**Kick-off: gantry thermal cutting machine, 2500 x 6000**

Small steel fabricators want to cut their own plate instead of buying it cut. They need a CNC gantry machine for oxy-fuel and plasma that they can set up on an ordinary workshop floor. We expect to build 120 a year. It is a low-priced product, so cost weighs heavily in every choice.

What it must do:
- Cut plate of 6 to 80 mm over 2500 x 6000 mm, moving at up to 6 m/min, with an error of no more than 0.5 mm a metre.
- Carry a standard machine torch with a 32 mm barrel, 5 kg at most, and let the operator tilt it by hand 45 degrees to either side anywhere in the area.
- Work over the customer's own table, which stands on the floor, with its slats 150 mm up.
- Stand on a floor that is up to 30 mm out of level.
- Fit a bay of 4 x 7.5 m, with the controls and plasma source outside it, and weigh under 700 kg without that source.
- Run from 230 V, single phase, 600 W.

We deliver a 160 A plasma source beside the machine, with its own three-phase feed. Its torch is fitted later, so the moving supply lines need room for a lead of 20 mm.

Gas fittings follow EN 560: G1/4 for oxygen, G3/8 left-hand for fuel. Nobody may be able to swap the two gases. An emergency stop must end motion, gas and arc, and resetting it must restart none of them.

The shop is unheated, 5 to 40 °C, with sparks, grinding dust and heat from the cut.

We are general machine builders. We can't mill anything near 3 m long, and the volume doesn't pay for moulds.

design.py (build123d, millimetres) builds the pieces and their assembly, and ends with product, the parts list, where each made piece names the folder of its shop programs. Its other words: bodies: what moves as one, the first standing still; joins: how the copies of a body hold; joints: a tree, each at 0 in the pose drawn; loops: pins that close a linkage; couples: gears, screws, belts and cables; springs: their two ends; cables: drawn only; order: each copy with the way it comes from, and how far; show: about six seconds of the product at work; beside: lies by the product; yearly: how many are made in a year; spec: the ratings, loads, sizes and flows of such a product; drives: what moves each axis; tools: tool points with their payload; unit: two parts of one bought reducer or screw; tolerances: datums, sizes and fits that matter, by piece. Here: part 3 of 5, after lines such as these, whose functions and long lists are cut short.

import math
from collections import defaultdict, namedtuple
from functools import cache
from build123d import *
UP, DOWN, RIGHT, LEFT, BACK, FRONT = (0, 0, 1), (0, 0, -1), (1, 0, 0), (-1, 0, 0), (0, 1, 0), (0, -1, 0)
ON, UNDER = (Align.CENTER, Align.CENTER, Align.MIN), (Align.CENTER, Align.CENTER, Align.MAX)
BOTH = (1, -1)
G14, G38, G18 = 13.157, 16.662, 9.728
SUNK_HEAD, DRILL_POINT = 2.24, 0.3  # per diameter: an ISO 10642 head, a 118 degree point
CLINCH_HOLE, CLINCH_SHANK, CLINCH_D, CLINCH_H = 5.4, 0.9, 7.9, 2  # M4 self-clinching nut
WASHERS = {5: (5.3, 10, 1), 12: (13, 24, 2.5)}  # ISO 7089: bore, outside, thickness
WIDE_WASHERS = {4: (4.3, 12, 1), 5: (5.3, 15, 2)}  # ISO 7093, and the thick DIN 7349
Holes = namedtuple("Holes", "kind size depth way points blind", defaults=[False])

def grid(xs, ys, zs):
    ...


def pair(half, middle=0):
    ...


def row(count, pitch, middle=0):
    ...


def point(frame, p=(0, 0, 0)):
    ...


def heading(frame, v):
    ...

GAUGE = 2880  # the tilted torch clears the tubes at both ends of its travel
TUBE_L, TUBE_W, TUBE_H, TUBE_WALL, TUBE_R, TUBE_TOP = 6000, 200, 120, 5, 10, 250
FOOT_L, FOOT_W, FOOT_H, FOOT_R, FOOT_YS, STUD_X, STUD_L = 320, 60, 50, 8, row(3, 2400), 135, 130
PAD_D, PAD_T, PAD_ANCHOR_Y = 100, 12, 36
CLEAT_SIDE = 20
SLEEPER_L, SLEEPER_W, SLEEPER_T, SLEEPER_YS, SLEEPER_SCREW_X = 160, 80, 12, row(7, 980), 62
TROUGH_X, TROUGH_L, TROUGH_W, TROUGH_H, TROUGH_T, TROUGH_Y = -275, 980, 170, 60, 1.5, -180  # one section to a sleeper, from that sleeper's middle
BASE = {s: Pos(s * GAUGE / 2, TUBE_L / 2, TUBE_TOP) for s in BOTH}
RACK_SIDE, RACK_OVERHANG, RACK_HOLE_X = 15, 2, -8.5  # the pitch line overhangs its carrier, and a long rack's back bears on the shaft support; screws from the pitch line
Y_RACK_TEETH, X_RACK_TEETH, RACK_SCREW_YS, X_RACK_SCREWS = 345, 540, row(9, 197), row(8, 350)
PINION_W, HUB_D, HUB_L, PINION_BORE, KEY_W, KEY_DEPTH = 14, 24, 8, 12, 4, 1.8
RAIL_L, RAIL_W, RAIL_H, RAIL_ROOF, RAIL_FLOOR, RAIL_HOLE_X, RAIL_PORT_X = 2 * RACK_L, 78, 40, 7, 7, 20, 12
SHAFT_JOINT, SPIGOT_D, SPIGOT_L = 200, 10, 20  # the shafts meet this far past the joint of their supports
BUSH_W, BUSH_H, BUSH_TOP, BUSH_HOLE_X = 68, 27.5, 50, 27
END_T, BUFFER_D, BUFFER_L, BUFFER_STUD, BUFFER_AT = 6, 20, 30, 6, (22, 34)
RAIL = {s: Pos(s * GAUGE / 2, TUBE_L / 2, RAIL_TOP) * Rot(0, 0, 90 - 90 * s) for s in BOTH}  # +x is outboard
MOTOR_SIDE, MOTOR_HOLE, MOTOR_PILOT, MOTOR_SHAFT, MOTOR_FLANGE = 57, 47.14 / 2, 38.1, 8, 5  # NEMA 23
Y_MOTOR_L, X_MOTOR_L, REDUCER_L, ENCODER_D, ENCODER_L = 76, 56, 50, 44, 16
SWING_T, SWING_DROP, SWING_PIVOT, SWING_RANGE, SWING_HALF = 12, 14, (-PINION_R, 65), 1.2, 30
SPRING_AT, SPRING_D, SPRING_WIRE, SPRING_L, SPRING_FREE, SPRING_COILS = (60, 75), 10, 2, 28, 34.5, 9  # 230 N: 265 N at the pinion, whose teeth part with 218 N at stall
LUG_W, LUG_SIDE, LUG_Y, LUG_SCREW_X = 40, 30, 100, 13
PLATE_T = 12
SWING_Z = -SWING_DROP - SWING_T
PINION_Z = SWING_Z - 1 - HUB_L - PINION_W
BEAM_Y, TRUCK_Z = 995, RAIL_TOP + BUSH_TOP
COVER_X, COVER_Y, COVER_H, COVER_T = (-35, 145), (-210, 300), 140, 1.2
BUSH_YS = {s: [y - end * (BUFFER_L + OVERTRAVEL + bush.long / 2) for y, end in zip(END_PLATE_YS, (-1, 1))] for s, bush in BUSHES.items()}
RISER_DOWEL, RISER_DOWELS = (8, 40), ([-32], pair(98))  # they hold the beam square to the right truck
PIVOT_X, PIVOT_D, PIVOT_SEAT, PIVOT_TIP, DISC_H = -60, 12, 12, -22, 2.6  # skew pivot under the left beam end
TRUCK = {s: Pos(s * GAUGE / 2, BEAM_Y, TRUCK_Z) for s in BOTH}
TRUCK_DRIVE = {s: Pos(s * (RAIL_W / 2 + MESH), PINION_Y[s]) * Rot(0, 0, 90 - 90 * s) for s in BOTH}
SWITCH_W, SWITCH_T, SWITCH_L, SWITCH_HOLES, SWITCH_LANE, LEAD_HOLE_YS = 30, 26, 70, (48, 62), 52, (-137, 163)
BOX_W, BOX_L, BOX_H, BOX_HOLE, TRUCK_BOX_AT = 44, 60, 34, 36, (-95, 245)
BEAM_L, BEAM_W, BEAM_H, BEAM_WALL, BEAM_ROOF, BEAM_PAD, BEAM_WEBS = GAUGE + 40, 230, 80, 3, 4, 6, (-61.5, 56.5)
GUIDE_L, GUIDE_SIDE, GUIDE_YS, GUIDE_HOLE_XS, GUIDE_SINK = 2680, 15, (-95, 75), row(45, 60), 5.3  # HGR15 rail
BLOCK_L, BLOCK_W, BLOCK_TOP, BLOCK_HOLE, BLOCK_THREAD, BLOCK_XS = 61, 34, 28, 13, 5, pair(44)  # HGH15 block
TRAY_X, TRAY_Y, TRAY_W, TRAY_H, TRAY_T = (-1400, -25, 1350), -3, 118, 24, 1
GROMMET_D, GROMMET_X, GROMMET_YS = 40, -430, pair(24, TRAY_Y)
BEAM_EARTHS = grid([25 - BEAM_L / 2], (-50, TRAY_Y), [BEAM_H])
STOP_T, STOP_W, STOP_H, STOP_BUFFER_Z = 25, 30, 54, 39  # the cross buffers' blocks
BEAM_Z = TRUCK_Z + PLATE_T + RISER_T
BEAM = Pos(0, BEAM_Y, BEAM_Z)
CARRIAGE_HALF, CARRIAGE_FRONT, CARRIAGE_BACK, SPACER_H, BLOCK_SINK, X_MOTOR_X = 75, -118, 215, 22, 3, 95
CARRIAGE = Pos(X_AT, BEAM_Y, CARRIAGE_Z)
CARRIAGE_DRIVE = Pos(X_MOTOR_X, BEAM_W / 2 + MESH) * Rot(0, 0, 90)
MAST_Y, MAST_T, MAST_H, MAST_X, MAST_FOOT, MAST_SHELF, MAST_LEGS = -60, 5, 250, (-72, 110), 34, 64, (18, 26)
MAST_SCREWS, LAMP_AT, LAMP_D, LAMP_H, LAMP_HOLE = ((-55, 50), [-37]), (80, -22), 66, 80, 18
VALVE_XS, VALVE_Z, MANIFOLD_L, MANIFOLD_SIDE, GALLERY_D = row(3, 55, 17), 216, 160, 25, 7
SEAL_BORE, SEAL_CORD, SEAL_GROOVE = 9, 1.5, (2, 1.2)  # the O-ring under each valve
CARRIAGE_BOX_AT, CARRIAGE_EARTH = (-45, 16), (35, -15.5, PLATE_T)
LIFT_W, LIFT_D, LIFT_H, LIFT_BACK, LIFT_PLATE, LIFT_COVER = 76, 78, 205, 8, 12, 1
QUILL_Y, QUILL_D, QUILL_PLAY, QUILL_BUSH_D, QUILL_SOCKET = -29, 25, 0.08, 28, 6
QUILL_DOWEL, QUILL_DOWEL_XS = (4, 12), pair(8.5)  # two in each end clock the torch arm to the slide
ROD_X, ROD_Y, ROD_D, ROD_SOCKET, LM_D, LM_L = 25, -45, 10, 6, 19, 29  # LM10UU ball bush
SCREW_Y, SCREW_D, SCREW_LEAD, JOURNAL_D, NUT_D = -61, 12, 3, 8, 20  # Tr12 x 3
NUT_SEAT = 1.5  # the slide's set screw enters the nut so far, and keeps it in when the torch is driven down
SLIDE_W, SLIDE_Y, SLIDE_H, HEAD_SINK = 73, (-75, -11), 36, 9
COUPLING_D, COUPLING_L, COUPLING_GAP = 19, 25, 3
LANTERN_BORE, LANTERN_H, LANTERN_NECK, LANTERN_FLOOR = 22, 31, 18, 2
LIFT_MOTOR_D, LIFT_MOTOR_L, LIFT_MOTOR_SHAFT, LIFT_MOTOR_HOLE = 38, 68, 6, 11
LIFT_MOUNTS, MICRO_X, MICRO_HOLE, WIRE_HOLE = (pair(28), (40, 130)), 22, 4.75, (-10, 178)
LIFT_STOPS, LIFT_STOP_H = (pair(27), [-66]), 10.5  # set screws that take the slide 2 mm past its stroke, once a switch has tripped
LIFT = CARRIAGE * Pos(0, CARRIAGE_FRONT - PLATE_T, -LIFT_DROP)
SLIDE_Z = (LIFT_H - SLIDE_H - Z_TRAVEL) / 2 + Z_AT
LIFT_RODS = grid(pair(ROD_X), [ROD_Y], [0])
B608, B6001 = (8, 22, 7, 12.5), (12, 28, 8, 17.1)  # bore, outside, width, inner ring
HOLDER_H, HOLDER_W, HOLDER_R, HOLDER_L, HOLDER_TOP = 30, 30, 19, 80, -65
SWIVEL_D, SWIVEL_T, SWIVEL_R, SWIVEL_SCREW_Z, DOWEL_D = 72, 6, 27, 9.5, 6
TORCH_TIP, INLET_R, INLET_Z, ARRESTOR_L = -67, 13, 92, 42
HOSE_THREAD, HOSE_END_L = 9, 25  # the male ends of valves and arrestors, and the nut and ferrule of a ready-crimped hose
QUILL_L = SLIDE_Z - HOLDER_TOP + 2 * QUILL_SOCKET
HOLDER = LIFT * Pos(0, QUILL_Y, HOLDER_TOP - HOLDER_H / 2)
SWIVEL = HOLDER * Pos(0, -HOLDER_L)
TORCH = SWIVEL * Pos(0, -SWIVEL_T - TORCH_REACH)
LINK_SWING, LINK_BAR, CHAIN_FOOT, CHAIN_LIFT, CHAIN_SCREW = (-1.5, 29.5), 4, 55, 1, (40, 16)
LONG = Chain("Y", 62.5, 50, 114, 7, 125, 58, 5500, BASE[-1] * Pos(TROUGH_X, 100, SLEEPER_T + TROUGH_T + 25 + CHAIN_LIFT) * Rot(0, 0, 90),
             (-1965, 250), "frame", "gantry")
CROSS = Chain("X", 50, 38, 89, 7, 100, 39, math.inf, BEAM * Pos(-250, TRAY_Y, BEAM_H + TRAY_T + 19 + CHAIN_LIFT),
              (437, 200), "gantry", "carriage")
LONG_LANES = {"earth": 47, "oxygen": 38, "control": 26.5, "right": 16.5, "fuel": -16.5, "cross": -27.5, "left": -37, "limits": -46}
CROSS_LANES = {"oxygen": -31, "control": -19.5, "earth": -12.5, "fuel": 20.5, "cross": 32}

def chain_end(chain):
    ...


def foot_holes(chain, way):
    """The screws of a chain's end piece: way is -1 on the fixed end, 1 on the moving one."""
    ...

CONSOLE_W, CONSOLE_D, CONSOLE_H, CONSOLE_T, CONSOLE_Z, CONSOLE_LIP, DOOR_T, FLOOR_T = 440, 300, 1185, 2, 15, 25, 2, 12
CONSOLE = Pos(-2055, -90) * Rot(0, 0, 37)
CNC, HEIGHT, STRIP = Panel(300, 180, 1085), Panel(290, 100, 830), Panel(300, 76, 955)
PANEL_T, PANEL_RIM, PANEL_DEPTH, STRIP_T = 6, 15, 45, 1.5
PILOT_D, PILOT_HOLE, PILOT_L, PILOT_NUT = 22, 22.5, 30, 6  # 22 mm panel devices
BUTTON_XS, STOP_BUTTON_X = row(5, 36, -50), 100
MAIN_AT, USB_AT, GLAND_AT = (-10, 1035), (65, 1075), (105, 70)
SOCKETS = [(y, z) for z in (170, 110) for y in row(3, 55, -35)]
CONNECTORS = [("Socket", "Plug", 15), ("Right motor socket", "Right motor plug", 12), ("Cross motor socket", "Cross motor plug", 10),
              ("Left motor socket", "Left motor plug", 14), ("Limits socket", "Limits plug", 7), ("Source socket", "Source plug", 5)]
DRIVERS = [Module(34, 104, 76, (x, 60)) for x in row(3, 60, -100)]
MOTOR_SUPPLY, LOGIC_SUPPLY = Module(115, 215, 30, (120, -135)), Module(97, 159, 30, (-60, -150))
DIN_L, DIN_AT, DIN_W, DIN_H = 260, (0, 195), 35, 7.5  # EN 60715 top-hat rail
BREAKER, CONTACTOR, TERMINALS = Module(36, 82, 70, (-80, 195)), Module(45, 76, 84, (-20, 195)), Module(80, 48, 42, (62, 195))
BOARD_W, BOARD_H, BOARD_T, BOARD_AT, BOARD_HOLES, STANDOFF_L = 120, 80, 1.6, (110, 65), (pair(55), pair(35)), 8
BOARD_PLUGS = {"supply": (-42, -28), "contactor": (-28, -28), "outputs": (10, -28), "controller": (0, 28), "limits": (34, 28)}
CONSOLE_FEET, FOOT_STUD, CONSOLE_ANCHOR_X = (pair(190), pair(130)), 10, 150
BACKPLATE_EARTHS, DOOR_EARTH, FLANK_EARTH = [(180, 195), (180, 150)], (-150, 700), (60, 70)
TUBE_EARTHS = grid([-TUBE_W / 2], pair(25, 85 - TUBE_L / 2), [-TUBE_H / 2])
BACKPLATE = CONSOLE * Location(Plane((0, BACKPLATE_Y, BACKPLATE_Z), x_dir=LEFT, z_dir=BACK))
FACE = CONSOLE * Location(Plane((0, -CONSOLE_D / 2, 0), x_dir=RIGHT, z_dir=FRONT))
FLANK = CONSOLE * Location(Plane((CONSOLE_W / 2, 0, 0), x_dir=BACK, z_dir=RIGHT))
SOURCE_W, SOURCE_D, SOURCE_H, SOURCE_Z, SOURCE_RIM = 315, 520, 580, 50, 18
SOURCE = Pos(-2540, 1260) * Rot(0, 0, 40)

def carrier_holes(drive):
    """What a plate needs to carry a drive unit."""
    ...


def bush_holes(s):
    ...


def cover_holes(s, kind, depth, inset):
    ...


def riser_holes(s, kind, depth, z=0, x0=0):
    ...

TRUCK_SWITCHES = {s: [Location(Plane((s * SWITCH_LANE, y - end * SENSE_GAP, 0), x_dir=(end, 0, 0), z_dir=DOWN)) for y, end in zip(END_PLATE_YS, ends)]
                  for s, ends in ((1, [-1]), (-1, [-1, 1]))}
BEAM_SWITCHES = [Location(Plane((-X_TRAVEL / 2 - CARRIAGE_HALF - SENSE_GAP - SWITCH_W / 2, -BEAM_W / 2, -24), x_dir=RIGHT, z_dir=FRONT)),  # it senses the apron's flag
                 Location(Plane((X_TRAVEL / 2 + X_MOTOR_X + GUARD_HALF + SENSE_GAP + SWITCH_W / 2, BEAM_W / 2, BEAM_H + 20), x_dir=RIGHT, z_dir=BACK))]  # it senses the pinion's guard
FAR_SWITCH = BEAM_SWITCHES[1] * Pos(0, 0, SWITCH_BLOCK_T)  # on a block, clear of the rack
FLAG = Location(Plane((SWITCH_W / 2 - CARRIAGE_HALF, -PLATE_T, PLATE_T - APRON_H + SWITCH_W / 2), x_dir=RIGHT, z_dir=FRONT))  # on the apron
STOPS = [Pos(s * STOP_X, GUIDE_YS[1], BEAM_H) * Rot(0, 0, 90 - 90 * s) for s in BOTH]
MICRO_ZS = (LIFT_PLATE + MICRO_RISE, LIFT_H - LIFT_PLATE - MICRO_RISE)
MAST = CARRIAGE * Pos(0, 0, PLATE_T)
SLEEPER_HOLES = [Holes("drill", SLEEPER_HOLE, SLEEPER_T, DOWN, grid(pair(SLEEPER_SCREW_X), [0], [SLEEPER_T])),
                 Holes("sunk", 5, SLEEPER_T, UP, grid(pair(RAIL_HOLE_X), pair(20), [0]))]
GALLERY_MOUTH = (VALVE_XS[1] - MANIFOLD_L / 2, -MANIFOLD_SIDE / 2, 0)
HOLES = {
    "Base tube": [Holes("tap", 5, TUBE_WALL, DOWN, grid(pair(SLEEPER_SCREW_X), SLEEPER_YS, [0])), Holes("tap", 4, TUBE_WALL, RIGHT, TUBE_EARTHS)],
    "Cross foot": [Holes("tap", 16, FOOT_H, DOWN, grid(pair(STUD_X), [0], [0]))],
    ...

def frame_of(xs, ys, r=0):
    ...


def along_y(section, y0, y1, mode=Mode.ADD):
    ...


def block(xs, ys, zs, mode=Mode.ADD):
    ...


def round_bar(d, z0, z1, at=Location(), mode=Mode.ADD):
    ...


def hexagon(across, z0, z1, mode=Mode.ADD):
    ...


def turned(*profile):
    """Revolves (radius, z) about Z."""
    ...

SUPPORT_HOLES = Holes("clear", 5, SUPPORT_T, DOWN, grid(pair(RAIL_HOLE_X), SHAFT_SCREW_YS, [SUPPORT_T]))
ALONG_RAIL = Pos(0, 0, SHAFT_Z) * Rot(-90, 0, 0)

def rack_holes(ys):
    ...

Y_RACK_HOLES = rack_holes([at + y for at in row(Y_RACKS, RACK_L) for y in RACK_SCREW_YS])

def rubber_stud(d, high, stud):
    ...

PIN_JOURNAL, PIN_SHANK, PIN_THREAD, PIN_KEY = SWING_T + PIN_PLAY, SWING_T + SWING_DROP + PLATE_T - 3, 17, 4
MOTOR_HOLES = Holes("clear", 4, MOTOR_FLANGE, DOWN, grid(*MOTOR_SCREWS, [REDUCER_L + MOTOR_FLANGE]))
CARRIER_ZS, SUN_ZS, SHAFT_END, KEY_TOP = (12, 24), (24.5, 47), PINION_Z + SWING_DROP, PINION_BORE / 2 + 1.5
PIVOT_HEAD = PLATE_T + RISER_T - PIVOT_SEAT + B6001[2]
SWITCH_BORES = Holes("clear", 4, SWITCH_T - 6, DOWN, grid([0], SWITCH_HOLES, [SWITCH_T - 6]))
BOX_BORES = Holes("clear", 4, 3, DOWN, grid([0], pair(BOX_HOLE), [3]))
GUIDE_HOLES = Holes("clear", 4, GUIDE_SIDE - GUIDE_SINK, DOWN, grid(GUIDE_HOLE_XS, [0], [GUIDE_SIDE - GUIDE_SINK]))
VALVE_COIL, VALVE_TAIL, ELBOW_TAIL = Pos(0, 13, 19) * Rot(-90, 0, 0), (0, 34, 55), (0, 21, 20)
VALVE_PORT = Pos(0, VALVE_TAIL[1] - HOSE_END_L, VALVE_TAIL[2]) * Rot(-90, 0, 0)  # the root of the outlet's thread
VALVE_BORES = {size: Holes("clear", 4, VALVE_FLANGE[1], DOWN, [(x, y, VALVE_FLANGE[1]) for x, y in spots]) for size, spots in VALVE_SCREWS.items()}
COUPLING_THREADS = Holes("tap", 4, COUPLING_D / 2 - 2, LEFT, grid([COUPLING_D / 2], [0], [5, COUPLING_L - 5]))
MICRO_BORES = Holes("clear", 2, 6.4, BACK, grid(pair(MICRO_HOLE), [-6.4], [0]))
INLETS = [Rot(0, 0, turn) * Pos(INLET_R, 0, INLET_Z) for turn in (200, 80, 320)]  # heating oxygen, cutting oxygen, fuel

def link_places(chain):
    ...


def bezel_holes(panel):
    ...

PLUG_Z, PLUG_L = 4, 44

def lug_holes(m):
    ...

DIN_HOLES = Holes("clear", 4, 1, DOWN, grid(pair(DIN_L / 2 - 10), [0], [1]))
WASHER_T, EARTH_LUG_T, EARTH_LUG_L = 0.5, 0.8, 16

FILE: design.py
@cache
def make_earth_lug():
    with BuildPart() as lug:
        round_bar(8, 0, EARTH_LUG_T)
        block(pair(2), (0, EARTH_LUG_L), (0, EARTH_LUG_T))
        block(pair(2), (EARTH_LUG_L / 2, EARTH_LUG_L), (0, 4))  # crimp barrel
        round_bar(4.3, 0, EARTH_LUG_T, mode=Mode.SUBTRACT)
    return lug.part


@cache
def make_clinch_nut():
    with BuildPart() as nut:
        turned((2, -CLINCH_SHANK), (CLINCH_HOLE / 2, -CLINCH_SHANK), (CLINCH_HOLE / 2, 0), (CLINCH_D / 2, 0), (CLINCH_D / 2, CLINCH_H), (2, CLINCH_H))
    return nut.part


@cache
def make_clinch_stud():
    with BuildPart() as stud:
        round_bar(4, 0, 10)
    return stud.part


@cache
def make_console_foot():
    return rubber_stud(36, CONSOLE_Z, FOOT_STUD)


SOURCE_PANEL = (pair(SOURCE_W / 2 - SOURCE_RIM), (SOURCE_Z + SOURCE_RIM, SOURCE_H - SOURCE_RIM))


@cache
def make_source_case():
    with BuildPart() as case:
        along_y(frame_of(pair(SOURCE_W / 2), (SOURCE_Z, SOURCE_H), 10), 0, SOURCE_D)
        block(SOURCE_PANEL[0], (0, 30), SOURCE_PANEL[1], Mode.SUBTRACT)
        for x, y, _ in grid(pair(SOURCE_W / 2 - 35), (70, SOURCE_D - 50), [0]):
            round_bar(60, -12, 12, Pos(x, y, 30) * Rot(0, 90, 0))  # wheels
            with Locations(Pos(x, y, SOURCE_H + 11) * Rot(0, 90, 0)):
                Torus(13, 4)  # lifting eyes
    return case.part


@cache
def make_source_panel():
    with BuildPart() as panel:
        block(SOURCE_PANEL[0], (14, 30), SOURCE_PANEL[1])
        with Locations(*grid(row(3, 90), [14], [295])):  # air intakes
            Box(66, 20, 210)
        with Locations(*grid(row(3, 90), [4], row(12, 16, 295))):
            Box(54, 3, 5, mode=Mode.SUBTRACT)
        with Locations(*grid([-80], [14], (460, 515))):  # displays
            Box(70, 4, 32, mode=Mode.SUBTRACT)
        for x, z, d in [*[(x, 478, 22) for x in row(4, 35, 45)], (-110, 165, 22), (-110, 120, 34), (0, 135, 36), (65, 115, 24), (105, 115, 24), (105, 165, 24)]:
            round_bar(d, -14, 2, Pos(x, 0, z) * Rot(90, 0, 0))  # knobs and sockets
    return panel.part


# ======================================================================================================== Standard parts
# Every screw on gantry, carriage and rails that has no lock nut is set with medium thread locker.
FASTENERS = {"Cap screw": "ISO4762", "Button screw": "ISO7380", "Sunk screw": "ISO10642", "Set screw": "ISO4026", "Stud": "ROD",
             "Nut": "ISO4032", "Thin nut": "ISO4035", "Lock nut": "ISO7040", "Washer": "ISO7089"}
CAP_HEAD, BUTTON_HEAD = {2: 3.8, 3: 5.5, 4: 7, 5: 8.5, 6: 10, 8: 13}, {3: 5.7, 4: 7.6, 5: 9.5}
NUT_SIZE = {"Nut": {4: (7, 3.2), 16: (24, 14.8)}, "Thin nut": {6: (10, 3), 14: (21, 7)}, "Lock nut": {10: (16, 11.4), 12: (18, 14.4)}}


@cache
def make_fastener(name):
    kind, size = name.rsplit(" M", 1)
    d, length = [*map(int, size.split("x")), 0][:2]
    with BuildPart() as part:
        if kind in NUT_SIZE:
            across, high = NUT_SIZE[kind][d]
            hexagon(across, 0, high)
            round_bar(d, 0, high, mode=Mode.SUBTRACT)
        else:
            round_bar(d, -length, 0)
            top = {"Cap screw": d, "Button screw": 0.55 * d}.get(kind, 0)
            if kind == "Cap screw":
                round_bar(CAP_HEAD[d], 0, top)
            if kind == "Button screw":
                Cone(BUTTON_HEAD[d] / 2, 0.45 * d, top, align=ON)
            if kind == "Sunk screw":
                Cone(d / 2, SUNK_HEAD * d / 2, (SUNK_HEAD - 1) * d / 2, align=UNDER)
            if kind != "Stud":
                hexagon(d * (0.75 if kind == "Cap screw" else 0.5), top - 0.4 * d, top, Mode.SUBTRACT)
    return part.part


@cache
def make_dowel(d, length):
    with BuildPart() as dowel:
        Cylinder(d / 2, length, align=ON)
        chamfer(dowel.edges().filter_by(GeomType.CIRCLE), d / 10)
    return dowel.part


# ======================================================================================================== Layout, in the order of assembly
PLACES, BODIES, JOINS = defaultdict(list), defaultdict(list, frame=[]), []


def copies(name, body, *places):
    """Places copies of a piece on a body, and gives their names."""
    first = len(PLACES[name]) + 1
    names = [f"{name}-{first + k}" for k in range(len(places))]
    PLACES[name] += places
    BODIES[body] += names
    return names


def step(names, way=UP, travel=60):
    return {"put": names, "from": [round(v, 6) for v in way], "travel": travel}


def put(name, body, *places, way=UP, travel=60):
    return step(copies(name, body, *places), way, travel)


def group(name, steps, way=UP, travel=200):
    return [{"group": name, "steps": steps}, step([f"@{name}"], way, travel)]


def facing(frame, at, out):
    return frame * Location(Plane(at, z_dir=out))


def screws(name, body, holes, *frames, lift=0):
    """One screw at the mouth of each hole, or that far above it."""
    out = -Vector(holes.way)
    places = [facing(frame, Vector(p) + out * lift, out) for frame in frames for p in holes.points]
    return put(name, body, *places, way=heading(frames[0], out), travel=int(name.rpartition("x")[2]) + 5)


def join(a, b, how):
    JOINS.append([a, b, how])


def last(name):
    return f"{name}-{len(PLACES[name])}"


def clinch_steps(sheet, frame, *sets):
    """Presses a nut into the far side of each hole."""
    steps = [put("Clinch nut", "frame", *[facing(frame, Vector(p) + Vector(h.way) * h.depth, h.way) for p in h.points], way=heading(frame, h.way), travel=10) for h in sets]
    for nut in [nut for s in steps for nut in s["put"]]:
        join(nut, sheet, "press")
    return steps


def earth_steps(at, fastener="Button screw M4x6", body="frame"):
    """A toothed washer bites through the coat, under a ring lug that points along y."""
    return [put(name, body, at * Pos(0, 0, z), way=heading(at, UP), travel=15) for name, z in (("Earth lock washer", 0), ("Earth lug", WASHER_T), (fastener, WASHER_T + EARTH_LUG_T))]


def washered(name, body, holes, *frames):
    """A wide washer and a screw at the mouth of each hole."""
    size, out = int(name.rpartition(" M")[2].partition("x")[0]), -Vector(holes.way)
    return [put(f"Wide washer M{size}", body, *[facing(frame, p, out) for frame in frames for p in holes.points], way=heading(frames[0], out), travel=10),
            screws(name, body, holes, *frames, lift=WIDE_WASHERS[size][2])]


def base_steps(s):
    base, rail, side = BASE[s], RAIL[s], "right" if s > 0 else "left"
    feet = [base * Pos(0, y, -TUBE_H) for y in FOOT_YS]
    pads = [Pos(*point(at, p)[:2], 0) for at in feet for p in HOLES["Cross foot"][0].points]
    sections = [rail * Pos(0, y) for y in pair(RAIL_L / 2)]
    long = [base * Pos(0, y) for y in SLEEPER_YS[1:] if s < 0]
    short = [base * Pos(0, y) for y in SLEEPER_YS[:len(SLEEPER_YS) - len(long)]]
    frame = [put("Base tube", "frame", base), put("Cross foot", "frame", *feet, way=DOWN),
             put("Foot cleat", "frame", *[at * Pos(x, 0) for at in feet for x in pair((TUBE_W + CLEAT_SIDE) / 2)])]
    for piece in frame[1]["put"] + frame[2]["put"]:
        join(piece, last("Base tube"), "weld")  # MAG fillet welds
    for k, cleat in enumerate(frame[2]["put"]):
        join(cleat, frame[1]["put"][k // 2], "weld")
    # The lower nut is jammed on the pad, and a spanner on it turns pad and stud; the upper nut then locks the stud under the foot.
    levellers = [put("Stud M16x130", "frame", *[at * Pos(0, 0, 2 + STUD_L) for at in pads], way=DOWN),
                 put("Nut M16", "frame", *[at * Pos(0, 0, TUBE_TOP - TUBE_H - FOOT_H - NUT_SIZE["Nut"][16][1]) for at in pads], way=DOWN, travel=85),
                 put("Nut M16", "frame", *[at * Pos(0, 0, PAD_T) for at in pads], way=DOWN, travel=30), put("Foot pad", "frame", *pads, way=DOWN, travel=15)]
    track = [put("Rail profile", "frame", sections[0]), put("Rail profile", "frame", sections[1]), put("Sleeper", "frame", *short, way=DOWN),
             *[put("Long sleeper", "frame", *long, way=DOWN) for _ in long[:1]], screws("Sunk screw M5x20", "frame", SLEEPER_HOLES[1], *short, *long)]
    joint, pitch_line = rail * Pos(0, SHAFT_JOINT) * ALONG_RAIL, rail * Pos(RAIL_W / 2 + RACK_OVERHANG, 0)
    return [*group(f"{side} base", [*frame, *levellers], travel=70), *group(f"{side} track", track), *washered("Button screw M5x20", "frame", SLEEPER_HOLES[0], *short, *long),
            step(copies("Shaft support", "frame", sections[0]) + copies("Guide shaft", "frame", joint)),
            step(copies("Shaft support", "frame", sections[1]) + copies("Mating shaft", "frame", joint), heading(rail, BACK), SHAFT_JOINT + 2 * SPIGOT_L),
            screws("Cap screw M5x16", "frame", SUPPORT_HOLES, *sections), put("Long rack", "frame", pitch_line), screws("Cap screw M4x25", "frame", Y_RACK_HOLES, pitch_line)]


def rail_end_steps():
    steps = []
    for s in BOTH:
        for end in BOTH:
            plate = RAIL[s] * Pos(0, end * (RAIL_L + END_T / 2)) * Rot(90, 0, 0) * Pos(0, 0, -END_T / 2)
            mouth, out = (END_T, 0)[end > 0], (0, 0, -end)
            steps += group(f"rail end {len(PLACES['End plate']) + 1}",
                           [put("End plate", "frame", plate), put("Buffer", "frame", facing(plate, (*BUFFER_AT, END_T - mouth), -Vector(out)), way=heading(plate, -Vector(out)))],
                           heading(plate, out), 60)
            steps.append(screws("Cap screw M5x16", "frame", HOLES["End plate"][0]._replace(way=-Vector(out), points=[(x, y, mouth) for x, y, _ in HOLES["End plate"][0].points]), plate))
    return steps


TROUGHS = [BASE[-1] * Pos(TROUGH_X, y + TROUGH_Y, SLEEPER_T) for y in SLEEPER_YS[1:]]
DECKS = [BASE[-1] * Pos(TROUGH_X, SLEEPER_YS[2], SLEEPER_T + TROUGH_T) * Rot(0, 0, turn) for turn in (0, 180)]  # they meet over a sleeper
DRIVES = {"right": TRUCK[1] * TRUCK_DRIVE[1], "left": TRUCK[-1] * TRUCK_DRIVE[-1], "cross": CARRIAGE * CARRIAGE_DRIVE}
DRIVE_PARTS = {}


def drive_steps(name, carrier):
    """Hangs a drive unit under its plate: the spring behind the set screw swings the pinion into the rack."""
    at, swing, motor = DRIVES[name], f"{name} swing", "X" if name == "cross" else "Y"
    plate, top, pivot, lug = at * Pos(0, 0, SWING_Z), at * Pos(0, 0, -SWING_DROP), at * Pos(*SWING_PIVOT, SWING_Z), at * Pos(SPRING_AT[0], LUG_Y)
    seat = at * Pos(*SPRING_AT, SWING_Z + SWING_T / 2) * Rot(-90, 0, 0)
    unit = [put("Swing plate", swing, plate), put("Swing bush", swing, pivot),
            step(copies("Reducer case", swing, top) + copies("Reducer carrier", f"{name} pinion", top) + copies("Reducer sun", f"{name} rotor", top)),
            screws("Sunk screw M5x20", swing, HOLES["Swing plate"][0], plate)]
    steps = [*group(f"{name} drive", unit, DOWN, 160), put("Swing collar", carrier, pivot * Pos(0, 0, PIN_JOURNAL), way=heading(at, LEFT), travel=40),
             put("Swing pin", carrier, pivot, way=DOWN), put("Lock nut M10", carrier, at * Pos(*SWING_PIVOT, PLATE_T), travel=20),
             put("Spring lug", carrier, lug, way=DOWN), screws("Cap screw M5x20", carrier, carrier_holes(Location())[1], at),
             put("Mesh spring", carrier, seat, way=heading(at, BACK), travel=40),
             put("Set screw M14x20", carrier, seat * Pos(0, 0, SPRING_L + 20), way=heading(at, BACK), travel=15),
             put("Thin nut M14", carrier, seat * Pos(0, 0, LUG_Y + LUG_SIDE / 2 - SPRING_AT[1]), way=heading(at, BACK), travel=15),
             step(copies(f"{motor} stator", swing, top) + copies(f"{motor} rotor", f"{name} rotor", top)), screws("Cap screw M4x12", swing, MOTOR_HOLES, top)]
    join(last("Swing bush"), last("Swing plate"), "press")
    DRIVE_PARTS[name] = {"carrier": carrier, "stator": last(f"{motor} stator"), "rotor": last(f"{motor} rotor"),
                         **{piece: last(piece) for piece in ("Reducer case", "Reducer carrier", "Reducer sun", "Mesh spring")}}
    return steps


def pinion_steps(name):
    at, guard = DRIVES[name] * Pos(0, 0, PINION_Z), DRIVES[name] * Pos(0, 0, SWING_Z)
    steps = [put("Pinion", f"{name} pinion", at, way=DOWN, travel=25),
             screws("Set screw M4x5", f"{name} pinion", HOLES["Pinion"][0], at, lift=KEY_TOP + 5 - HUB_D / 2),
             put("Pinion guard", f"{name} swing", guard, way=heading(guard, RIGHT), travel=35), screws("Cap screw M3x6", f"{name} swing", HOLES["Pinion guard"][0], guard)]
    DRIVE_PARTS[name]["Pinion"] = last("Pinion")
    return steps


def switch_steps(frame, places, length):
    return [s for at in places for s in (put("Limit switch", "gantry", frame * at, way=heading(frame * at, UP)), screws(f"Cap screw M4x{length}", "gantry", SWITCH_BORES, frame * at))]


def box_steps(body, at):
    return [put("Junction box", body, at), screws("Cap screw M4x12", body, BOX_BORES, at)]

def truck_steps(s):
    at, name = TRUCK[s], "right" if s > 0 else "left"
    steps = [put(f"{name.title()} truck plate", "gantry", at), put("Long bush block" if s > 0 else "Bush block", "gantry", *[at * Pos(0, y, -BUSH_TOP) for y in BUSH_YS[s]], way=DOWN),
             screws("Cap screw M6x20", "gantry", bush_holes(s), at), *switch_steps(at, TRUCK_SWITCHES[s], 30)]
    if s < 0:
        steps += [*box_steps("gantry", at * Pos(*TRUCK_BOX_AT, PLATE_T)), put("Chain arm", "gantry", at, way=DOWN), screws("Cap screw M6x16", "gantry", HOLES["Chain arm"][0], at)]
    return group(f"{name} truck", [*steps, *drive_steps(name, "gantry")], DOWN, 160)


def gantry_steps():
    left, right, top = TRUCK[-1], TRUCK[1], BEAM * Pos(0, 0, BEAM_H)
    pivot, guides, washer = left * Pos(-PIVOT_X, 0), [top * Pos(0, y) for y in GUIDE_YS], WASHERS[12][2]
    cross_rack = top * Pos(X_MOTOR_X, BEAM_W / 2 + RACK_OVERHANG) * Rot(0, 0, 90)
    skew = [put("Pivot block", "gantry", left * Pos(0, 0, PLATE_T)), put("Pivot bearing", "gantry", pivot * Pos(0, 0, PIVOT_HEAD - B6001[2])), put("Pivot pin", "gantry", pivot)]
    riser = [put("Riser", "gantry", right * Pos(0, 0, PLATE_T)), put("Riser dowel", "gantry", *[right * Pos(p) for p in grid(*RISER_DOWELS, [0])], way=DOWN, travel=45)]
    for a, b in (("Pivot bearing-1", "Pivot block-1"), ("Riser dowel-1", "Riser-1"), ("Riser dowel-2", "Riser-1")):
        join(a, b, "press")
    return [put("Beam", "gantry", BEAM), put("Guide rail", "gantry", *guides),
            screws("Cap screw M4x16", "gantry", GUIDE_HOLES, *guides),
            *[s for name in ("Left tray", "Right tray") for s in (put(name, "gantry", top), screws("Button screw M4x6", "gantry", HOLES[name][0], top))],
            put("Grommet", "gantry", *[top * Pos(GROMMET_X, y) for y in GROMMET_YS], travel=20),
            put("Cross rack", "gantry", cross_rack), screws("Cap screw M4x20", "gantry", rack_holes(X_RACK_SCREWS), cross_rack),
            put("Heat shield", "gantry", BEAM, way=DOWN), screws("Button screw M4x8", "gantry", HOLES["Heat shield"][0], BEAM), *switch_steps(BEAM, BEAM_SWITCHES[:1], 25),
            put("Switch block", "gantry", BEAM * BEAM_SWITCHES[1] * Pos(0, sum(SWITCH_HOLES) / 2), way=BACK), *switch_steps(BEAM, [FAR_SWITCH], 40),
            *[s for name in ("beam in", "beam out") for s in earth_steps(EARTHS[name], body="gantry")],
            *group("skew pivot", skew, DOWN, 60), screws("Sunk screw M6x30", "gantry", HOLES["Pivot block"][0], left * Pos(0, 0, PLATE_T)),
            *group("riser", riser, DOWN, 60), *truck_steps(1), screws("Cap screw M6x45", "gantry", riser_holes(1, "clear", PLATE_T), right),
            *truck_steps(-1), put("Washer M12", "gantry", pivot * Pos(0, 0, -washer), way=DOWN, travel=30), put("Disc spring", "gantry", pivot * Pos(0, 0, -washer - DISC_H), way=DOWN, travel=30),
            put("Lock nut M12", "gantry", pivot * Pos(0, 0, -washer - DISC_H) * Rot(180, 0, 0), way=DOWN, travel=30)]


def bearing_step(z, way):
    at = LIFT * Pos(0, SCREW_Y, z)
    return step(copies("Bearing outer ring", "carriage", at) + copies("Bearing inner ring", "lead screw", at), way, 30)


def lift_stop_steps(z, way):
    """Two stop screws with their lock nuts, on the inner face of the foot or the head."""
    places = [facing(LIFT, p, way) for p in grid(*LIFT_STOPS, [z])]
    return [put("Set screw M6x20", "carriage", *[at * Pos(0, 0, LIFT_STOP_H - 20) * Rot(180, 0, 0) for at in places], way=-Vector(way), travel=25),
            put("Thin nut M6", "carriage", *places, way=way, travel=12)]


def lifter_steps():
    slide, head, screw = LIFT * Pos(0, 0, SLIDE_Z), LIFT * Pos(0, 0, LIFT_H - LIFT_PLATE), LIFT * Pos(0, SCREW_Y)
    coupling, motor = screw * Pos(0, 0, LIFT_H + COUPLING_GAP), screw * Pos(0, 0, LIFT_H + LANTERN_H)
    apron = CARRIAGE * Pos(0, CARRIAGE_FRONT)
    micros = [LIFT * Pos(MICRO_X, -LIFT_BACK, z) * Rot(0, turn, 0) for z, turn in zip(MICRO_ZS, (0, 180))]
    set_screws = [COUPLING_THREADS._replace(points=[p]) for p in COUPLING_THREADS.points]
    quill = LIFT * Pos(0, QUILL_Y, HOLDER_TOP - QUILL_SOCKET)
    pinned = [put("Quill", "slide", quill), *[put("Quill dowel", "slide", *[quill * Pos(x, 0, z - QUILL_DOWEL[1] / 2) for x in QUILL_DOWEL_XS], way=way, travel=15) for z, way in ((0, DOWN), (QUILL_L, UP))]]
    carrier = [put("Lifter slide", "slide", slide), put("Ball bush", "slide", *[slide * Pos(p) for p in LIFT_RODS], way=DOWN), *washered("Button screw M4x8", "slide", HOLES["Lifter slide"][6], slide),
               step(copies("Lead screw", "lead screw", screw) + copies("Lead nut", "slide", slide * Pos(0, SCREW_Y)), DOWN, 120),
               screws("Set screw M4x6", "slide", HOLES["Lifter slide"][5], slide, lift=SLIDE_Y[0] - SCREW_Y + NUT_D / 2 - NUT_SEAT + 6),
               *group("quill", pinned, DOWN, 60), screws("Cap screw M8x35", "slide", HOLES["Lifter slide"][4], slide, lift=-HEAD_SINK),
               bearing_step(LIFT_PLATE - B608[2], DOWN), bearing_step(LIFT_H - LIFT_PLATE, UP)]
    steps = [put("Lifter foot", "carriage", LIFT), put("Quill bush", "carriage", LIFT * Pos(0, QUILL_Y)), *lift_stop_steps(LIFT_PLATE, UP),
             put("Guide rod", "carriage", *[LIFT * Pos(x, y, LIFT_PLATE - ROD_SOCKET) for x, y, _ in LIFT_RODS]), *group("slide", carrier, UP, 290)]
    drive = [step(copies("Lift motor", "carriage", motor) + copies("Lift motor shaft", "lead screw", motor)), put("Coupling", "lead screw", coupling, way=DOWN, travel=20),
             screws("Set screw M4x6", "lead screw", set_screws[1], coupling, lift=LIFT_MOTOR_SHAFT / 2 + 5.5 - COUPLING_D / 2),
             put("Motor lantern", "carriage", screw * Pos(0, 0, LIFT_H), way=DOWN), put("Lifter head", "carriage", head, way=DOWN),
             screws("Cap screw M3x50", "carriage", HOLES["Lifter head"][-1], head), *lift_stop_steps(LIFT_H - LIFT_PLATE, DOWN)]
    back = [put("Lifter back", "carriage", LIFT), put("Microswitch", "carriage", *micros, way=FRONT), screws("Cap screw M2x10", "carriage", MICRO_BORES, *micros)]
    for a, b in (("Quill bush-1", "Lifter foot-1"), ("Bearing inner ring-1", "Lead screw-1"), ("Bearing inner ring-2", "Lead screw-1"), ("Bearing outer ring-2", "Lifter head-1"),
                 *[(dowel, "Quill-1") for s in pinned[1:] for dowel in s["put"]]):
        join(a, b, "press")
    return [*steps, *group("lift drive", drive, UP, 40), screws("Set screw M4x6", "lead screw", set_screws[0], coupling, lift=JOURNAL_D / 2 + 5.5 - COUPLING_D / 2),
            *group("lifter back", back, BACK, 30), screws("Sunk screw M4x16", "carriage", HOLES["Lifter back"][0], LIFT),
            put("Apron", "carriage", apron, way=BACK), screws("Sunk screw M5x20", "carriage", HOLES["Apron"][1], apron),
            put("Switch block", "carriage", apron * FLAG, way=FRONT), screws("Cap screw M4x20", "carriage", HOLES["Switch block"][0], apron * FLAG),
            put("Lifter cover", "carriage", LIFT, way=FRONT, travel=90), *[screws("Button screw M3x6", "carriage", holes, LIFT) for holes in HOLES["Lifter cover"]]]


def torch_steps():
    swivel_holes = Holes("clear", 5, SWIVEL_T, FRONT, grid(pair(SWIVEL_R), [0], [0]))
    arm = [put("Torch arm", "slide", HOLDER), put("Dowel", "slide", facing(SWIVEL, (0, 11, 0), FRONT), way=FRONT), put("Swivel plate", "slide", SWIVEL, way=FRONT),
           screws("Sunk screw M4x16", "slide", HOLES["Swivel plate"][0], SWIVEL), put("Torch saddle", "torch", TORCH, way=FRONT),
           put("Washer M5", "torch", *[facing(SWIVEL, p, BACK) for p in swivel_holes.points], way=BACK, travel=15), screws("Cap screw M5x16", "torch", swivel_holes, SWIVEL, lift=WASHERS[5][2])]
    steps = [*group("torch holder", arm, DOWN, 40), screws("Cap screw M8x35", "slide", HOLES["Torch arm"][2], HOLDER, lift=-HEAD_SINK),
             put("Torch", "torch", TORCH, way=FRONT), put("Torch cap", "torch", TORCH, way=FRONT), screws("Cap screw M5x20", "torch", HOLES["Torch cap"][0], TORCH),
             put("Oxygen arrestor", "torch", *[TORCH * at for at in INLETS[:2]], travel=15), put("Fuel arrestor", "torch", TORCH * INLETS[2], travel=15)]
    join("Dowel-1", "Torch arm-1", "press")
    join("Torch-1", "Torch cap-1", "clamp")
    return steps


MANIFOLD = MAST * Pos(0, MAST_Y, VALVE_Z)
VALVES = [MANIFOLD * Location(Plane((x, -MANIFOLD_SIDE, 0), x_dir=RIGHT, z_dir=FRONT)) for x in VALVE_XS]
ELBOWS = [MANIFOLD * Location(Plane((x, 0, 0), x_dir=across, z_dir=BACK)) for x, across in zip(VALVE_XS[::2], (RIGHT, DOWN))]
LAMP = MAST * Pos(*LAMP_AT, MAST_H)


def mast_steps():
    gas = [put("Gas manifold", "carriage", MANIFOLD), put("Gallery plug", "carriage", facing(MANIFOLD, GALLERY_MOUTH, LEFT), way=LEFT, travel=15),
           put("FKM O-ring", "carriage", *[at * Pos(0, 0, SEAL_GROOVE[1] / 2) for at in VALVES], way=FRONT, travel=15), put("Oxygen valve", "carriage", *VALVES[:2], way=FRONT, travel=15),
           put("Fuel valve", "carriage", *VALVES[2:], way=FRONT, travel=15),
           *[screws("Cap screw M4x12", "carriage", VALVE_BORES[size], *places) for size, places in ((G14, VALVES[:2]), (G38, VALVES[2:]))], put("Valve coil", "carriage", *[at * VALVE_COIL for at in VALVES])]
    for k, valve in enumerate(("Oxygen valve-1", "Oxygen valve-2", "Fuel valve-1")):
        join(f"Valve coil-{k + 1}", valve, "press")  # the coil slips over its tube and is held by the valve's own nut
    return [put("Mast", "carriage", MAST), *group("gas valves", gas, FRONT, 40), screws("Cap screw M5x16", "carriage", HOLES["Mast"][1], MAST),
            *[put(name, "carriage", at, way=BACK, travel=15) for name, at in zip(("Hose elbow", "Fuel elbow"), ELBOWS)],
            put("Lamp", "carriage", LAMP), screws("Cap screw M4x12", "carriage", HOLES["Mast"][2], MAST)]


def hose_steps():
    """Screws each torch hose to its valve and its arrestor."""
    steps = []
    for name, lines in (("Oxygen hose end", (0, 1)), ("Fuel hose end", (2,))):
        steps += [put(name, "carriage", *[VALVES[k] * VALVE_PORT for k in lines], travel=15),
                  put(name, "torch", *[TORCH * INLETS[k] * Pos(0, 0, ARRESTOR_L) for k in lines], travel=15)]
    return steps


def carriage_steps():
    spacers = [CARRIAGE * Pos(0, y) for y in GUIDE_YS]
    blocks = put("Guide block", "carriage", *[at * Pos(x, 0, -SPACER_H - BLOCK_TOP) for at in spacers for x in BLOCK_XS[:1]], way=LEFT, travel=1500)
    more = put("Guide block", "carriage", *[at * Pos(x, 0, -SPACER_H - BLOCK_TOP) for at in spacers for x in BLOCK_XS[1:]], way=RIGHT, travel=1230)
    deck = [put("Carriage plate", "carriage", CARRIAGE), *drive_steps("cross", "carriage")]
    steps = [blocks, more, put("Carriage spacer", "carriage", *spacers), *group("carriage deck", deck, UP, 80), screws("Cap screw M4x35", "carriage", HOLES["Carriage plate"][0], CARRIAGE, lift=-BLOCK_SINK)]
    for at in STOPS:
        steps += [put("Stop block", "gantry", BEAM * at), screws("Cap screw M5x60", "gantry", HOLES["Stop block"][0], BEAM * at),
                  put("Buffer", "gantry", facing(BEAM * at, (0, 0, STOP_BUFFER_Z), LEFT), way=heading(at, LEFT), travel=15)]
    return [*steps, *pinion_steps("cross"), *group("lifter", lifter_steps(), FRONT, 40),
            screws("Cap screw M5x25", "carriage", HOLES["Apron"][0], CARRIAGE * Pos(0, CARRIAGE_FRONT)), *torch_steps(),
            put("Chain post", "carriage", MAST), screws("Cap screw M5x12", "carriage", HOLES["Chain post"][0], MAST), *box_steps("carriage", MAST * Pos(*CARRIAGE_BOX_AT)),
            *earth_steps(EARTHS["carriage"], body="carriage")]


def chain_steps(chain):
    """Bolts down both end pieces, and snaps the links in between."""
    name, ends = f"{chain.axis} chain", ((-1, chain.frame, chain.fixed, "fixed end"), (1, chain_end(chain), chain.moving, "moving end"))
    steps = []
    for way, at, body, piece in ends:
        steps += [put(f"{name} {piece}", body, at, travel=30), screws("Sunk screw M4x12" if body == "frame" else "Sunk screw M4x10", body, foot_holes(chain, way), at)]
    if chain is LONG:
        steps.append(put("Nut M4", "frame", *[facing(TROUGHS[2], (x, y, 0), DOWN) for x, y, _ in HOLES["Trough"][1].points], way=DOWN, travel=15))
    return steps + [{"put": copies(f"{name} link", f"{name} {k + 1}", at), "in_place": "opened"} for k, at in enumerate(link_places(chain))]


def cover_steps():
    return [s for side, name in ((1, "Right cover"), (-1, "Left cover")) for s in
            (put(name, "gantry", TRUCK[side], travel=160), *[screws("Button screw M4x8", "gantry", holes, TRUCK[side]) for holes in cover_holes(side, "clear", COVER_T, 0)])]


STRIP_AT = FACE * Pos(0, STRIP.z)
PILOTS = [*[(name, STRIP_AT * Pos(x, 0, STRIP_T), STRIP_T + CONSOLE_T) for name, x in
            zip(("Reset button", "Key switch", "Power lamp", "Selector", "Selector", "Stop button"), (*BUTTON_XS, STOP_BUTTON_X))],
          *[(name, FLANK * Pos(*at), CONSOLE_T) for name, at in (("Main switch", MAIN_AT), ("USB socket", USB_AT), ("Mains gland", GLAND_AT), *[(socket, at) for (socket, _, _), at in zip(CONNECTORS, SOCKETS)])]]
BOARD = BACKPLATE * Pos(*BOARD_AT, STANDOFF_L - CONSOLE_T)
DOOR = CONSOLE * Pos(0, CONSOLE_D / 2)
EARTHS = {"mains": BACKPLATE * Pos(*BACKPLATE_EARTHS[0]), "backplate": BACKPLATE * Pos(*BACKPLATE_EARTHS[1]) * Rot(0, 0, 180),
          "door": DOOR * Location(Plane((DOOR_EARTH[0], 0, DOOR_EARTH[1]), x_dir=LEFT, z_dir=FRONT)), "flank": FLANK * Pos(*FLANK_EARTH) * Rot(0, 0, 180),
          **{name: BASE[-1] * Location(Plane(at, x_dir=BACK, z_dir=LEFT)) for name, at in zip(("base in", "base out"), TUBE_EARTHS)},
          **{name: BEAM * Pos(at) * Rot(0, 0, 90) for name, at in zip(("beam in", "beam out"), BEAM_EARTHS)}, "carriage": CARRIAGE * Pos(CARRIAGE_EARTH) * Rot(0, 0, 90)}
MAINS_PLUG = CONSOLE * Pos(330, 620, 18) * Rot(-90, 0, 0)
GAS_INLETS = [Pos(x, y, 11) * Rot(-90, 0, 0) for x, y in ((-1440, 400), (-1467, 430))]


def console_steps():
    inward, floor = heading(CONSOLE, BACK), CONSOLE * Pos(0, 0, CONSOLE_Z)
    backplate = [put("Backplate", "frame", BACKPLATE), *clinch_steps("Backplate-1", BACKPLATE, HOLES["Backplate"][0])]
    door = [put("Console door", "frame", DOOR), put("Earth stud", "frame", EARTHS["door"] * Pos(0, 0, -DOOR_T), way=inward, travel=15), *earth_steps(EARTHS["door"], "Nut M4")]
    join("Earth stud-1", "Console door-1", "press")
    shell = [put("Console body", "frame", CONSOLE), *clinch_steps("Console body-1", CONSOLE, *HOLES["Console body"][:3]),
             put("Console floor", "frame", floor, way=DOWN), *group("backplate", backplate, UP, 1000),
             put("Console lid", "frame", CONSOLE * Pos(0, 0, CONSOLE_H)),
             put("Console foot", "frame", *[facing(floor, p, DOWN) for p in HOLES["Console floor"][0].points], way=DOWN, travel=15)]
    for piece in ("Console floor-1", "Backplate-1", "Console lid-1"):
        join(piece, "Console body-1", "weld")  # stitch welds
    posts = put("Standoff", "frame", *[BACKPLATE * Pos(x, y, -CONSOLE_T) for x, y, _ in HOLES["Backplate"][1].points], way=inward, travel=15)
    for post in posts["put"]:
        join(post, "Backplate-1", "press")
    steps = [*shell, posts, put("IO board", "frame", BOARD, way=inward), screws("Button screw M3x6", "frame", HOLES["IO board"][0], BOARD)]
    for name, m in (*[("Stepper driver", m) for m in DRIVERS], ("Motor supply", MOTOR_SUPPLY), ("Logic supply", LOGIC_SUPPLY)):
        steps += [put(name, "frame", BACKPLATE * Pos(*m.at), way=inward, travel=100), screws("Button screw M4x6", "frame", lug_holes(m), BACKPLATE * Pos(*m.at))]
    steps += [put("DIN rail", "frame", BACKPLATE * Pos(*DIN_AT), way=inward), screws("Button screw M4x6", "frame", DIN_HOLES, BACKPLATE * Pos(*DIN_AT)),
              *[s for name in ("mains", "backplate", "flank") for s in earth_steps(EARTHS[name])]]
    for name, m in (("Breaker", BREAKER), ("Contactor", CONTACTOR), ("Terminal block", TERMINALS)):
        steps.append(put(name, "frame", BACKPLATE * Pos(*m.at), way=inward))
        join(last(name), "DIN rail-1", "snap")
    for name, panel in (("Controller", CNC), ("Height control", HEIGHT)):
        at = FACE * Pos(0, panel.z)
        steps += [step([c for part in ("case", "bezel", "screen", "keys") for c in copies(f"{name} {part}", "frame", at)], heading(FACE, UP)),
                  screws("Button screw M4x10", "frame", bezel_holes(panel), at)]
    steps.append(put("Button strip", "frame", STRIP_AT, way=heading(FACE, UP)))
    for name, at, grip in PILOTS:
        steps += [put(name, "frame", at, way=heading(at, UP), travel=35), put("Panel nut", "frame", at * Pos(0, 0, -grip - PILOT_NUT), way=heading(at, DOWN), travel=30)]
    steps += [*group("door", door, inward, 60), screws("Button screw M4x6", "frame", HOLES["Console door"][0], DOOR),
              *[put(plug, "frame", FLANK * Pos(*at, PLUG_Z), way=heading(FLANK, UP), travel=15) for (_, plug, _), at in zip(CONNECTORS, SOCKETS)]]
    return group("console", steps, UP, 100)


ORDER = [*base_steps(1), *base_steps(-1), *[put("Trough", "frame", at) for at in TROUGHS], *[put("Glide deck", "frame", at) for at in DECKS],
         screws("Button screw M5x10", "frame", HOLES["Glide deck"][0], *DECKS), screws("Button screw M5x10", "frame", HOLES["Trough"][0], *TROUGHS[3:]),
         *group("gantry", gantry_steps(), FRONT, 1600), *rail_end_steps(), *pinion_steps("right"), *pinion_steps("left"), *carriage_steps(),
         *group("mast", mast_steps(), UP, 40), screws("Cap screw M5x16", "carriage", HOLES["Mast"][0], MAST), *hose_steps(), *chain_steps(LONG), *chain_steps(CROSS), *cover_steps(),
         *earth_steps(EARTHS["base in"]), *earth_steps(EARTHS["base out"]), *console_steps(), step(copies("Plasma source", "frame", SOURCE) + copies("Plasma source panel", "frame", SOURCE)),
         put("Mains plug", "frame", MAINS_PLUG), *[put(name, "frame", at, way=FRONT) for name, at in zip(("Hose coupling", "Fuel coupling"), GAS_INLETS)]]
for socket, plug, _ in CONNECTORS:
    join(last(plug), last(socket), "press")  # the plug slips in and is locked by its own screw ring


# ======================================================================================================== Cables and hoses where they are covered
def run(body, radius, *corners):
    """Points along straight runs whose corners are rounded."""
    pts = [Vector(p) for p in corners]
    ways = [(b - a).normalized() for a, b in zip(pts, pts[1:])]
    through = [(pts[0], ways[0])]
    for p, a, b in zip(pts[1:], ways, ways[1:]):
        lead = radius * math.tan(math.radians(a.get_angle(b)) / 2)
        through += [(p - a * lead, a), (p + b * lead, b)]
    through.append((pts[-1], ways[-1]))
    kept = [through[0], *[b for a, b in zip(through, through[1:]) if (b[0] - a[0]).dot(a[1]) > 1]]
    return [[body, [round(v, 2) for v in p], [round(v, 4) for v in way]] for p, way in kept]


def curve(body, first, last, *points):
    """Points along a slack cable, which starts and ends with those headings."""
    ways = [first, *[(Vector(b) - Vector(a)).normalized() for a, b in zip(points, points[2:])], last]
    flat = [Vector(way[0], way[1]).normalized() if p[2] < 10 else way for p, way in zip(points, map(tuple, ways))]
    return [[body, [round(v, 2) for v in p], [round(v, 4) for v in way]] for p, way in zip(points, flat)]


def inside(chain, lane):
    """Along a drag chain, that far from its middle."""
    spots = [(chain.fixed, chain.frame, -CHAIN_FOOT), *[(f"{chain.axis} chain {k + 1}", at, chain.pitch / 2) for k, at in enumerate(link_places(chain)) if k % 2 == 0],
             (chain.moving, chain_end(chain), CHAIN_FOOT)]
    return [[body, [round(v, 2) for v in point(at, (x, lane, 0))], [round(v, 4) for v in heading(at, RIGHT)]] for body, at, x in spots]


def cable(d, finish, *parts):
    return {"d": d, "finish": finish, "through": [p for part in parts for p in part]}


def on(frame, *points):
    return [point(frame, p) for p in points]


def lane_y(line):
    return BEAM_Y + TRAY_Y - LONG_LANES[line]


def to_truck(line, d, start):
    """From the floor up into the trough, under the glide deck, through the long chain, and in at the left cover's gate."""
    lane, y = LONG_LANES[line], lane_y(line)
    x, floor, r = point(LONG.frame, (0, lane, 0))[0], point(TROUGHS[0])[2] + TROUGH_T + d / 2 + 0.5, max(4 * d, 30)
    end = point(chain_end(LONG), (CHAIN_FOOT, lane, 0))
    rise = curve("frame", start[0], BACK, *start[1:], (x, 10, 150), (x, 115, floor - 12), (x, 300, floor))
    return (rise + run("frame", r, (x, 500, floor), (x, point(LONG.frame)[1] - 200, floor)) + inside(LONG, lane)
            + run("gantry", r, (x, end[1] - 8, end[2]), (x, y - 45, end[2]), (x + 40, y, GATE_Z), (-GAUGE / 2 - COVER_X[1] + 15, y, GATE_Z)))


def from_socket(k, d):
    """The heading out of a plug, and a slack loop on the floor under the left tube."""
    (y, z), lap = SOCKETS[k], 9 * k
    loop = [(-1590, 150 + lap), (-1515 - lap, 215 + lap / 2), (-1493 - lap, 340), (-1560, 450 - lap), (-1655 + lap, 370), (-1700, 170)]
    return [heading(FLANK, UP), *on(FLANK, (y, z, PLUG_Z + PLUG_L), (y, z * 0.6, 135)), *[(*p, d / 2 + 0.5) for p in loop], (-1715, 55, 45)]


def to_carriage(line, d, hole_y, *start):
    """Inside the beam, up through a grommet, and through the cross chain."""
    y, z, r = BEAM_Y + hole_y, point(CROSS.frame)[2], 3.2 * d
    low, start = min(z + 2 - 2.05 * r, GATE_Z), start or [(-BEAM_L / 2 + 60, lane_y(line), GATE_Z)]
    return run("gantry", r, *start, (GROMMET_X - 300, y, low), (GROMMET_X, y, low), (GROMMET_X, y, z + 2), (GROMMET_X + 60, y, z + 2)) + inside(CROSS, CROSS_LANES[line])


def from_chain(line, r, *corners):
    x, y, z = point(MAST.inverse() * chain_end(CROSS), (CHAIN_FOOT + 3, CROSS_LANES[line], 0))
    return run("carriage", r, *on(MAST, (x, y, z), (corners[0], y, z), *corners[1:]))


def motor_socket(name, out):
    return point(DRIVES[name], (0, MOTOR_SIDE / 2 + 6 + out, REDUCER_L - SWING_DROP + (X_MOTOR_L if name == "cross" else Y_MOTOR_L) - 12))


def into_motor(name):
    return [[f"{name} swing", list(motor_socket(name, 0)), list(heading(DRIVES[name], FRONT))]]


def torch_hose(k, finish):
    valve, inlet = point(VALVES[k], VALVE_TAIL), point(TORCH * INLETS[k], (0, 0, ARRESTOR_L + HOSE_END_L))
    x, y = inlet[:2]
    return cable(HOSE_D, finish, [["carriage", list(valve), list(UP)], ["carriage", [(valve[0] + x - 20) / 2, valve[1] - 75, valve[2] + 85 - 6 * k], [(x - 20 - valve[0]) / 160, -1, 0]],
                                  ["carriage", [x - 42, y - 22, valve[2] - 70], [0, -0.05, -1]], ["torch", [x - 4, y, inlet[2] + 70], [0.1, 0, -1]], ["torch", list(inlet), list(DOWN)]])


def lead(d, finish, body, frame, *corners):
    return cable(d, finish, run(body, 3.2 * d, *on(frame, *corners)))


def console_wire(d, finish, a, b, depth):
    """Between two terminals in the console, each (place, way out), by way of a plane that far behind its middle."""
    local = CONSOLE.inverse()
    ends = []
    for at, out in (a, b):
        p, way = Vector(point(local, at)), Vector(heading(local, out))
        turn = [p] if way.Y > 0.9 else [p, p + way * 18]
        ends.append([*turn, Vector(turn[-1].X, depth, turn[-1].Z)])
    return cable(d, finish, run("frame", 3.2 * d, *on(CONSOLE, *map(tuple, ends[0] + ends[1][::-1]))))


def terminal(m, x, y):
    return point(BACKPLATE, (m.at[0] + x, m.at[1] + y, m.d if abs(y) < m.h / 4 or m not in (BREAKER, CONTACTOR, TERMINALS) else m.d * 0.7)), heading(BACKPLATE, UP)


def behind(frame, x, y, depth):
    return point(frame, (x, y, -depth)), heading(frame, DOWN)


def earth_lug(name):
    return point(EARTHS[name], (0, EARTH_LUG_L, WASHER_T + 2)), heading(EARTHS[name], BACK)


def board_plug(name):
    x, y = BOARD_PLUGS[name]
    return point(BOARD, (x, y + math.copysign(3, y), BOARD_T)), heading(BOARD, UP)  # the wires enter at the plug's outer side


HOSE_D, MOTOR_CABLE, SIGNAL_CABLE, CONTROL_CABLE, EARTH_LEAD = 12, 9, 6, 9, 4
GATE_Z = BEAM_Z + 44
BLACK, GREY, RED, BLUE, EARTH = "black rubber", "grey plastic", "#a8322a rubber", "#35508f rubber", "#8aa820 plastic"
TRUCK_BOX = TRUCK[-1] * Pos(*TRUCK_BOX_AT, PLATE_T)


def machine_cables():
    box = point(TRUCK_BOX, (0, -BOX_L / 2, 22))
    oxygen, fuel = [point(MAST.inverse() * at, ELBOW_TAIL) for at in ELBOWS]
    x_socket, left, right = point(MAST.inverse(), motor_socket("cross", 14)), motor_socket("left", 12), motor_socket("right", 12)
    hose_start = lambda k: [FRONT, point(GAS_INLETS[k]), *[(x - 10 * k, y + 10 * k, HOSE_D / 2 + 0.5) for x, y in ((-1455, 270), (-1515, 160), (-1610, 112))], (-1720 + 25 * k, 50, 45)]
    floor_y, floor_z = BEAM_Y + TRAY_Y, BEAM_Z + BEAM_WALL + MOTOR_CABLE / 2 + 0.5
    return [
        cable(HOSE_D, BLUE, to_truck("oxygen", HOSE_D, hose_start(0)), to_carriage("oxygen", HOSE_D, -36), from_chain("oxygen", 36, oxygen[0], oxygen)),
        cable(CONTROL_CABLE, BLACK, to_truck("control", CONTROL_CABLE, from_socket(0, CONTROL_CABLE)), to_carriage("control", CONTROL_CABLE, -23),
              from_chain("control", 28, CARRIAGE_BOX_AT[0], (CARRIAGE_BOX_AT[0], -2, BOX_H))),
        cable(MOTOR_CABLE, BLACK, to_truck("right", MOTOR_CABLE, from_socket(1, MOTOR_CABLE)),
              run("gantry", 28, (-BEAM_L / 2 + 60, lane_y("right"), GATE_Z), (-1100, floor_y, floor_z), (1100, floor_y, floor_z),
                  (BEAM_L / 2 - 30, BEAM_Y + 15, right[2]), (right[0], BEAM_Y + 15, right[2]), right), into_motor("right")),
        cable(MOTOR_CABLE, BLACK, to_truck("cross", MOTOR_CABLE, from_socket(2, MOTOR_CABLE)), to_carriage("cross", MOTOR_CABLE, 29),
              from_chain("cross", 28, -15, (-15, *x_socket[1:]), x_socket), into_motor("cross")),
        cable(HOSE_D, RED, to_truck("fuel", HOSE_D, hose_start(1)), to_carriage("fuel", HOSE_D, 16), from_chain("fuel", 37, -22, (-22, *fuel[1:]), fuel)),
        cable(MOTOR_CABLE, BLACK, to_truck("left", MOTOR_CABLE, from_socket(3, MOTOR_CABLE)),
              run("gantry", 28, (left[0] - 45, lane_y("left"), GATE_Z + 8), (left[0], lane_y("left"), left[2]), left), into_motor("left")),
        cable(SIGNAL_CABLE, GREY, to_truck("limits", SIGNAL_CABLE, from_socket(4, SIGNAL_CABLE)),
              run("gantry", 19, (box[0] - 27, lane_y("limits"), GATE_Z), (box[0] - 6, lane_y("limits"), GATE_Z), (box[0] - 6, box[1] - 40, box[2]), (box[0] - 6, box[1], box[2]))),
        cable(SIGNAL_CABLE, BLACK, curve("frame", heading(FLANK, UP), heading(SOURCE, BACK), *from_socket(5, SIGNAL_CABLE)[1:3], (-1755, 270, 3.5), (-1865, 600, 3.5),
                                         *on(SOURCE, (65, -400, 3.5), (65, -190, 3.5), (65, -95, 75), (65, -2, 115)))),
        cable(9, BLACK, run("frame", 30, *on(FLANK, (*GLAND_AT, -PILOT_L), (*GLAND_AT, 62), (200, 4.5, 110), (450, 4.5, 110), (540, 18, 110)), point(MAINS_PLUG))),
        *[torch_hose(k, finish) for k, finish in enumerate((BLUE, BLUE, RED))]]


def earth_leads():
    """From the console to the left base, from there to the beam, and from the beam to the carriage."""
    beam_in, beam_out, carriage = earth_lug("beam in")[0], earth_lug("beam out")[0], point(MAST.inverse(), earth_lug("carriage")[0])
    turn, base_out = -BEAM_L / 2 - 20, [DOWN, earth_lug("base out")[0], (-1580, 100, 90), (-1690, 70, 45), (-1745, 35, 65)]
    return [
        cable(EARTH_LEAD, EARTH, run("frame", 14, earth_lug("flank")[0], point(FLANK, (FLANK_EARTH[0], 36, 2.5)), point(FLANK, (FLANK_EARTH[0], 2.5, 40)),
                                     *on(EARTHS["base in"], (0, TUBE_TOP - TUBE_H / 2 - 2.5, 70), (0, 100, 2.5)), earth_lug("base in")[0])),
        cable(EARTH_LEAD, EARTH, to_truck("earth", EARTH_LEAD, base_out), run("gantry", 14, (turn - 60, beam_in[1], GATE_Z), (turn - 40, beam_in[1], GATE_Z), (turn, *beam_in[1:]), beam_in)),
        cable(EARTH_LEAD, EARTH, to_carriage("earth", EARTH_LEAD, -14, beam_out, (turn, *beam_out[1:]), (turn, beam_out[1], GATE_Z)), from_chain("earth", 13, -2, (-2, *carriage[1:]), carriage))]
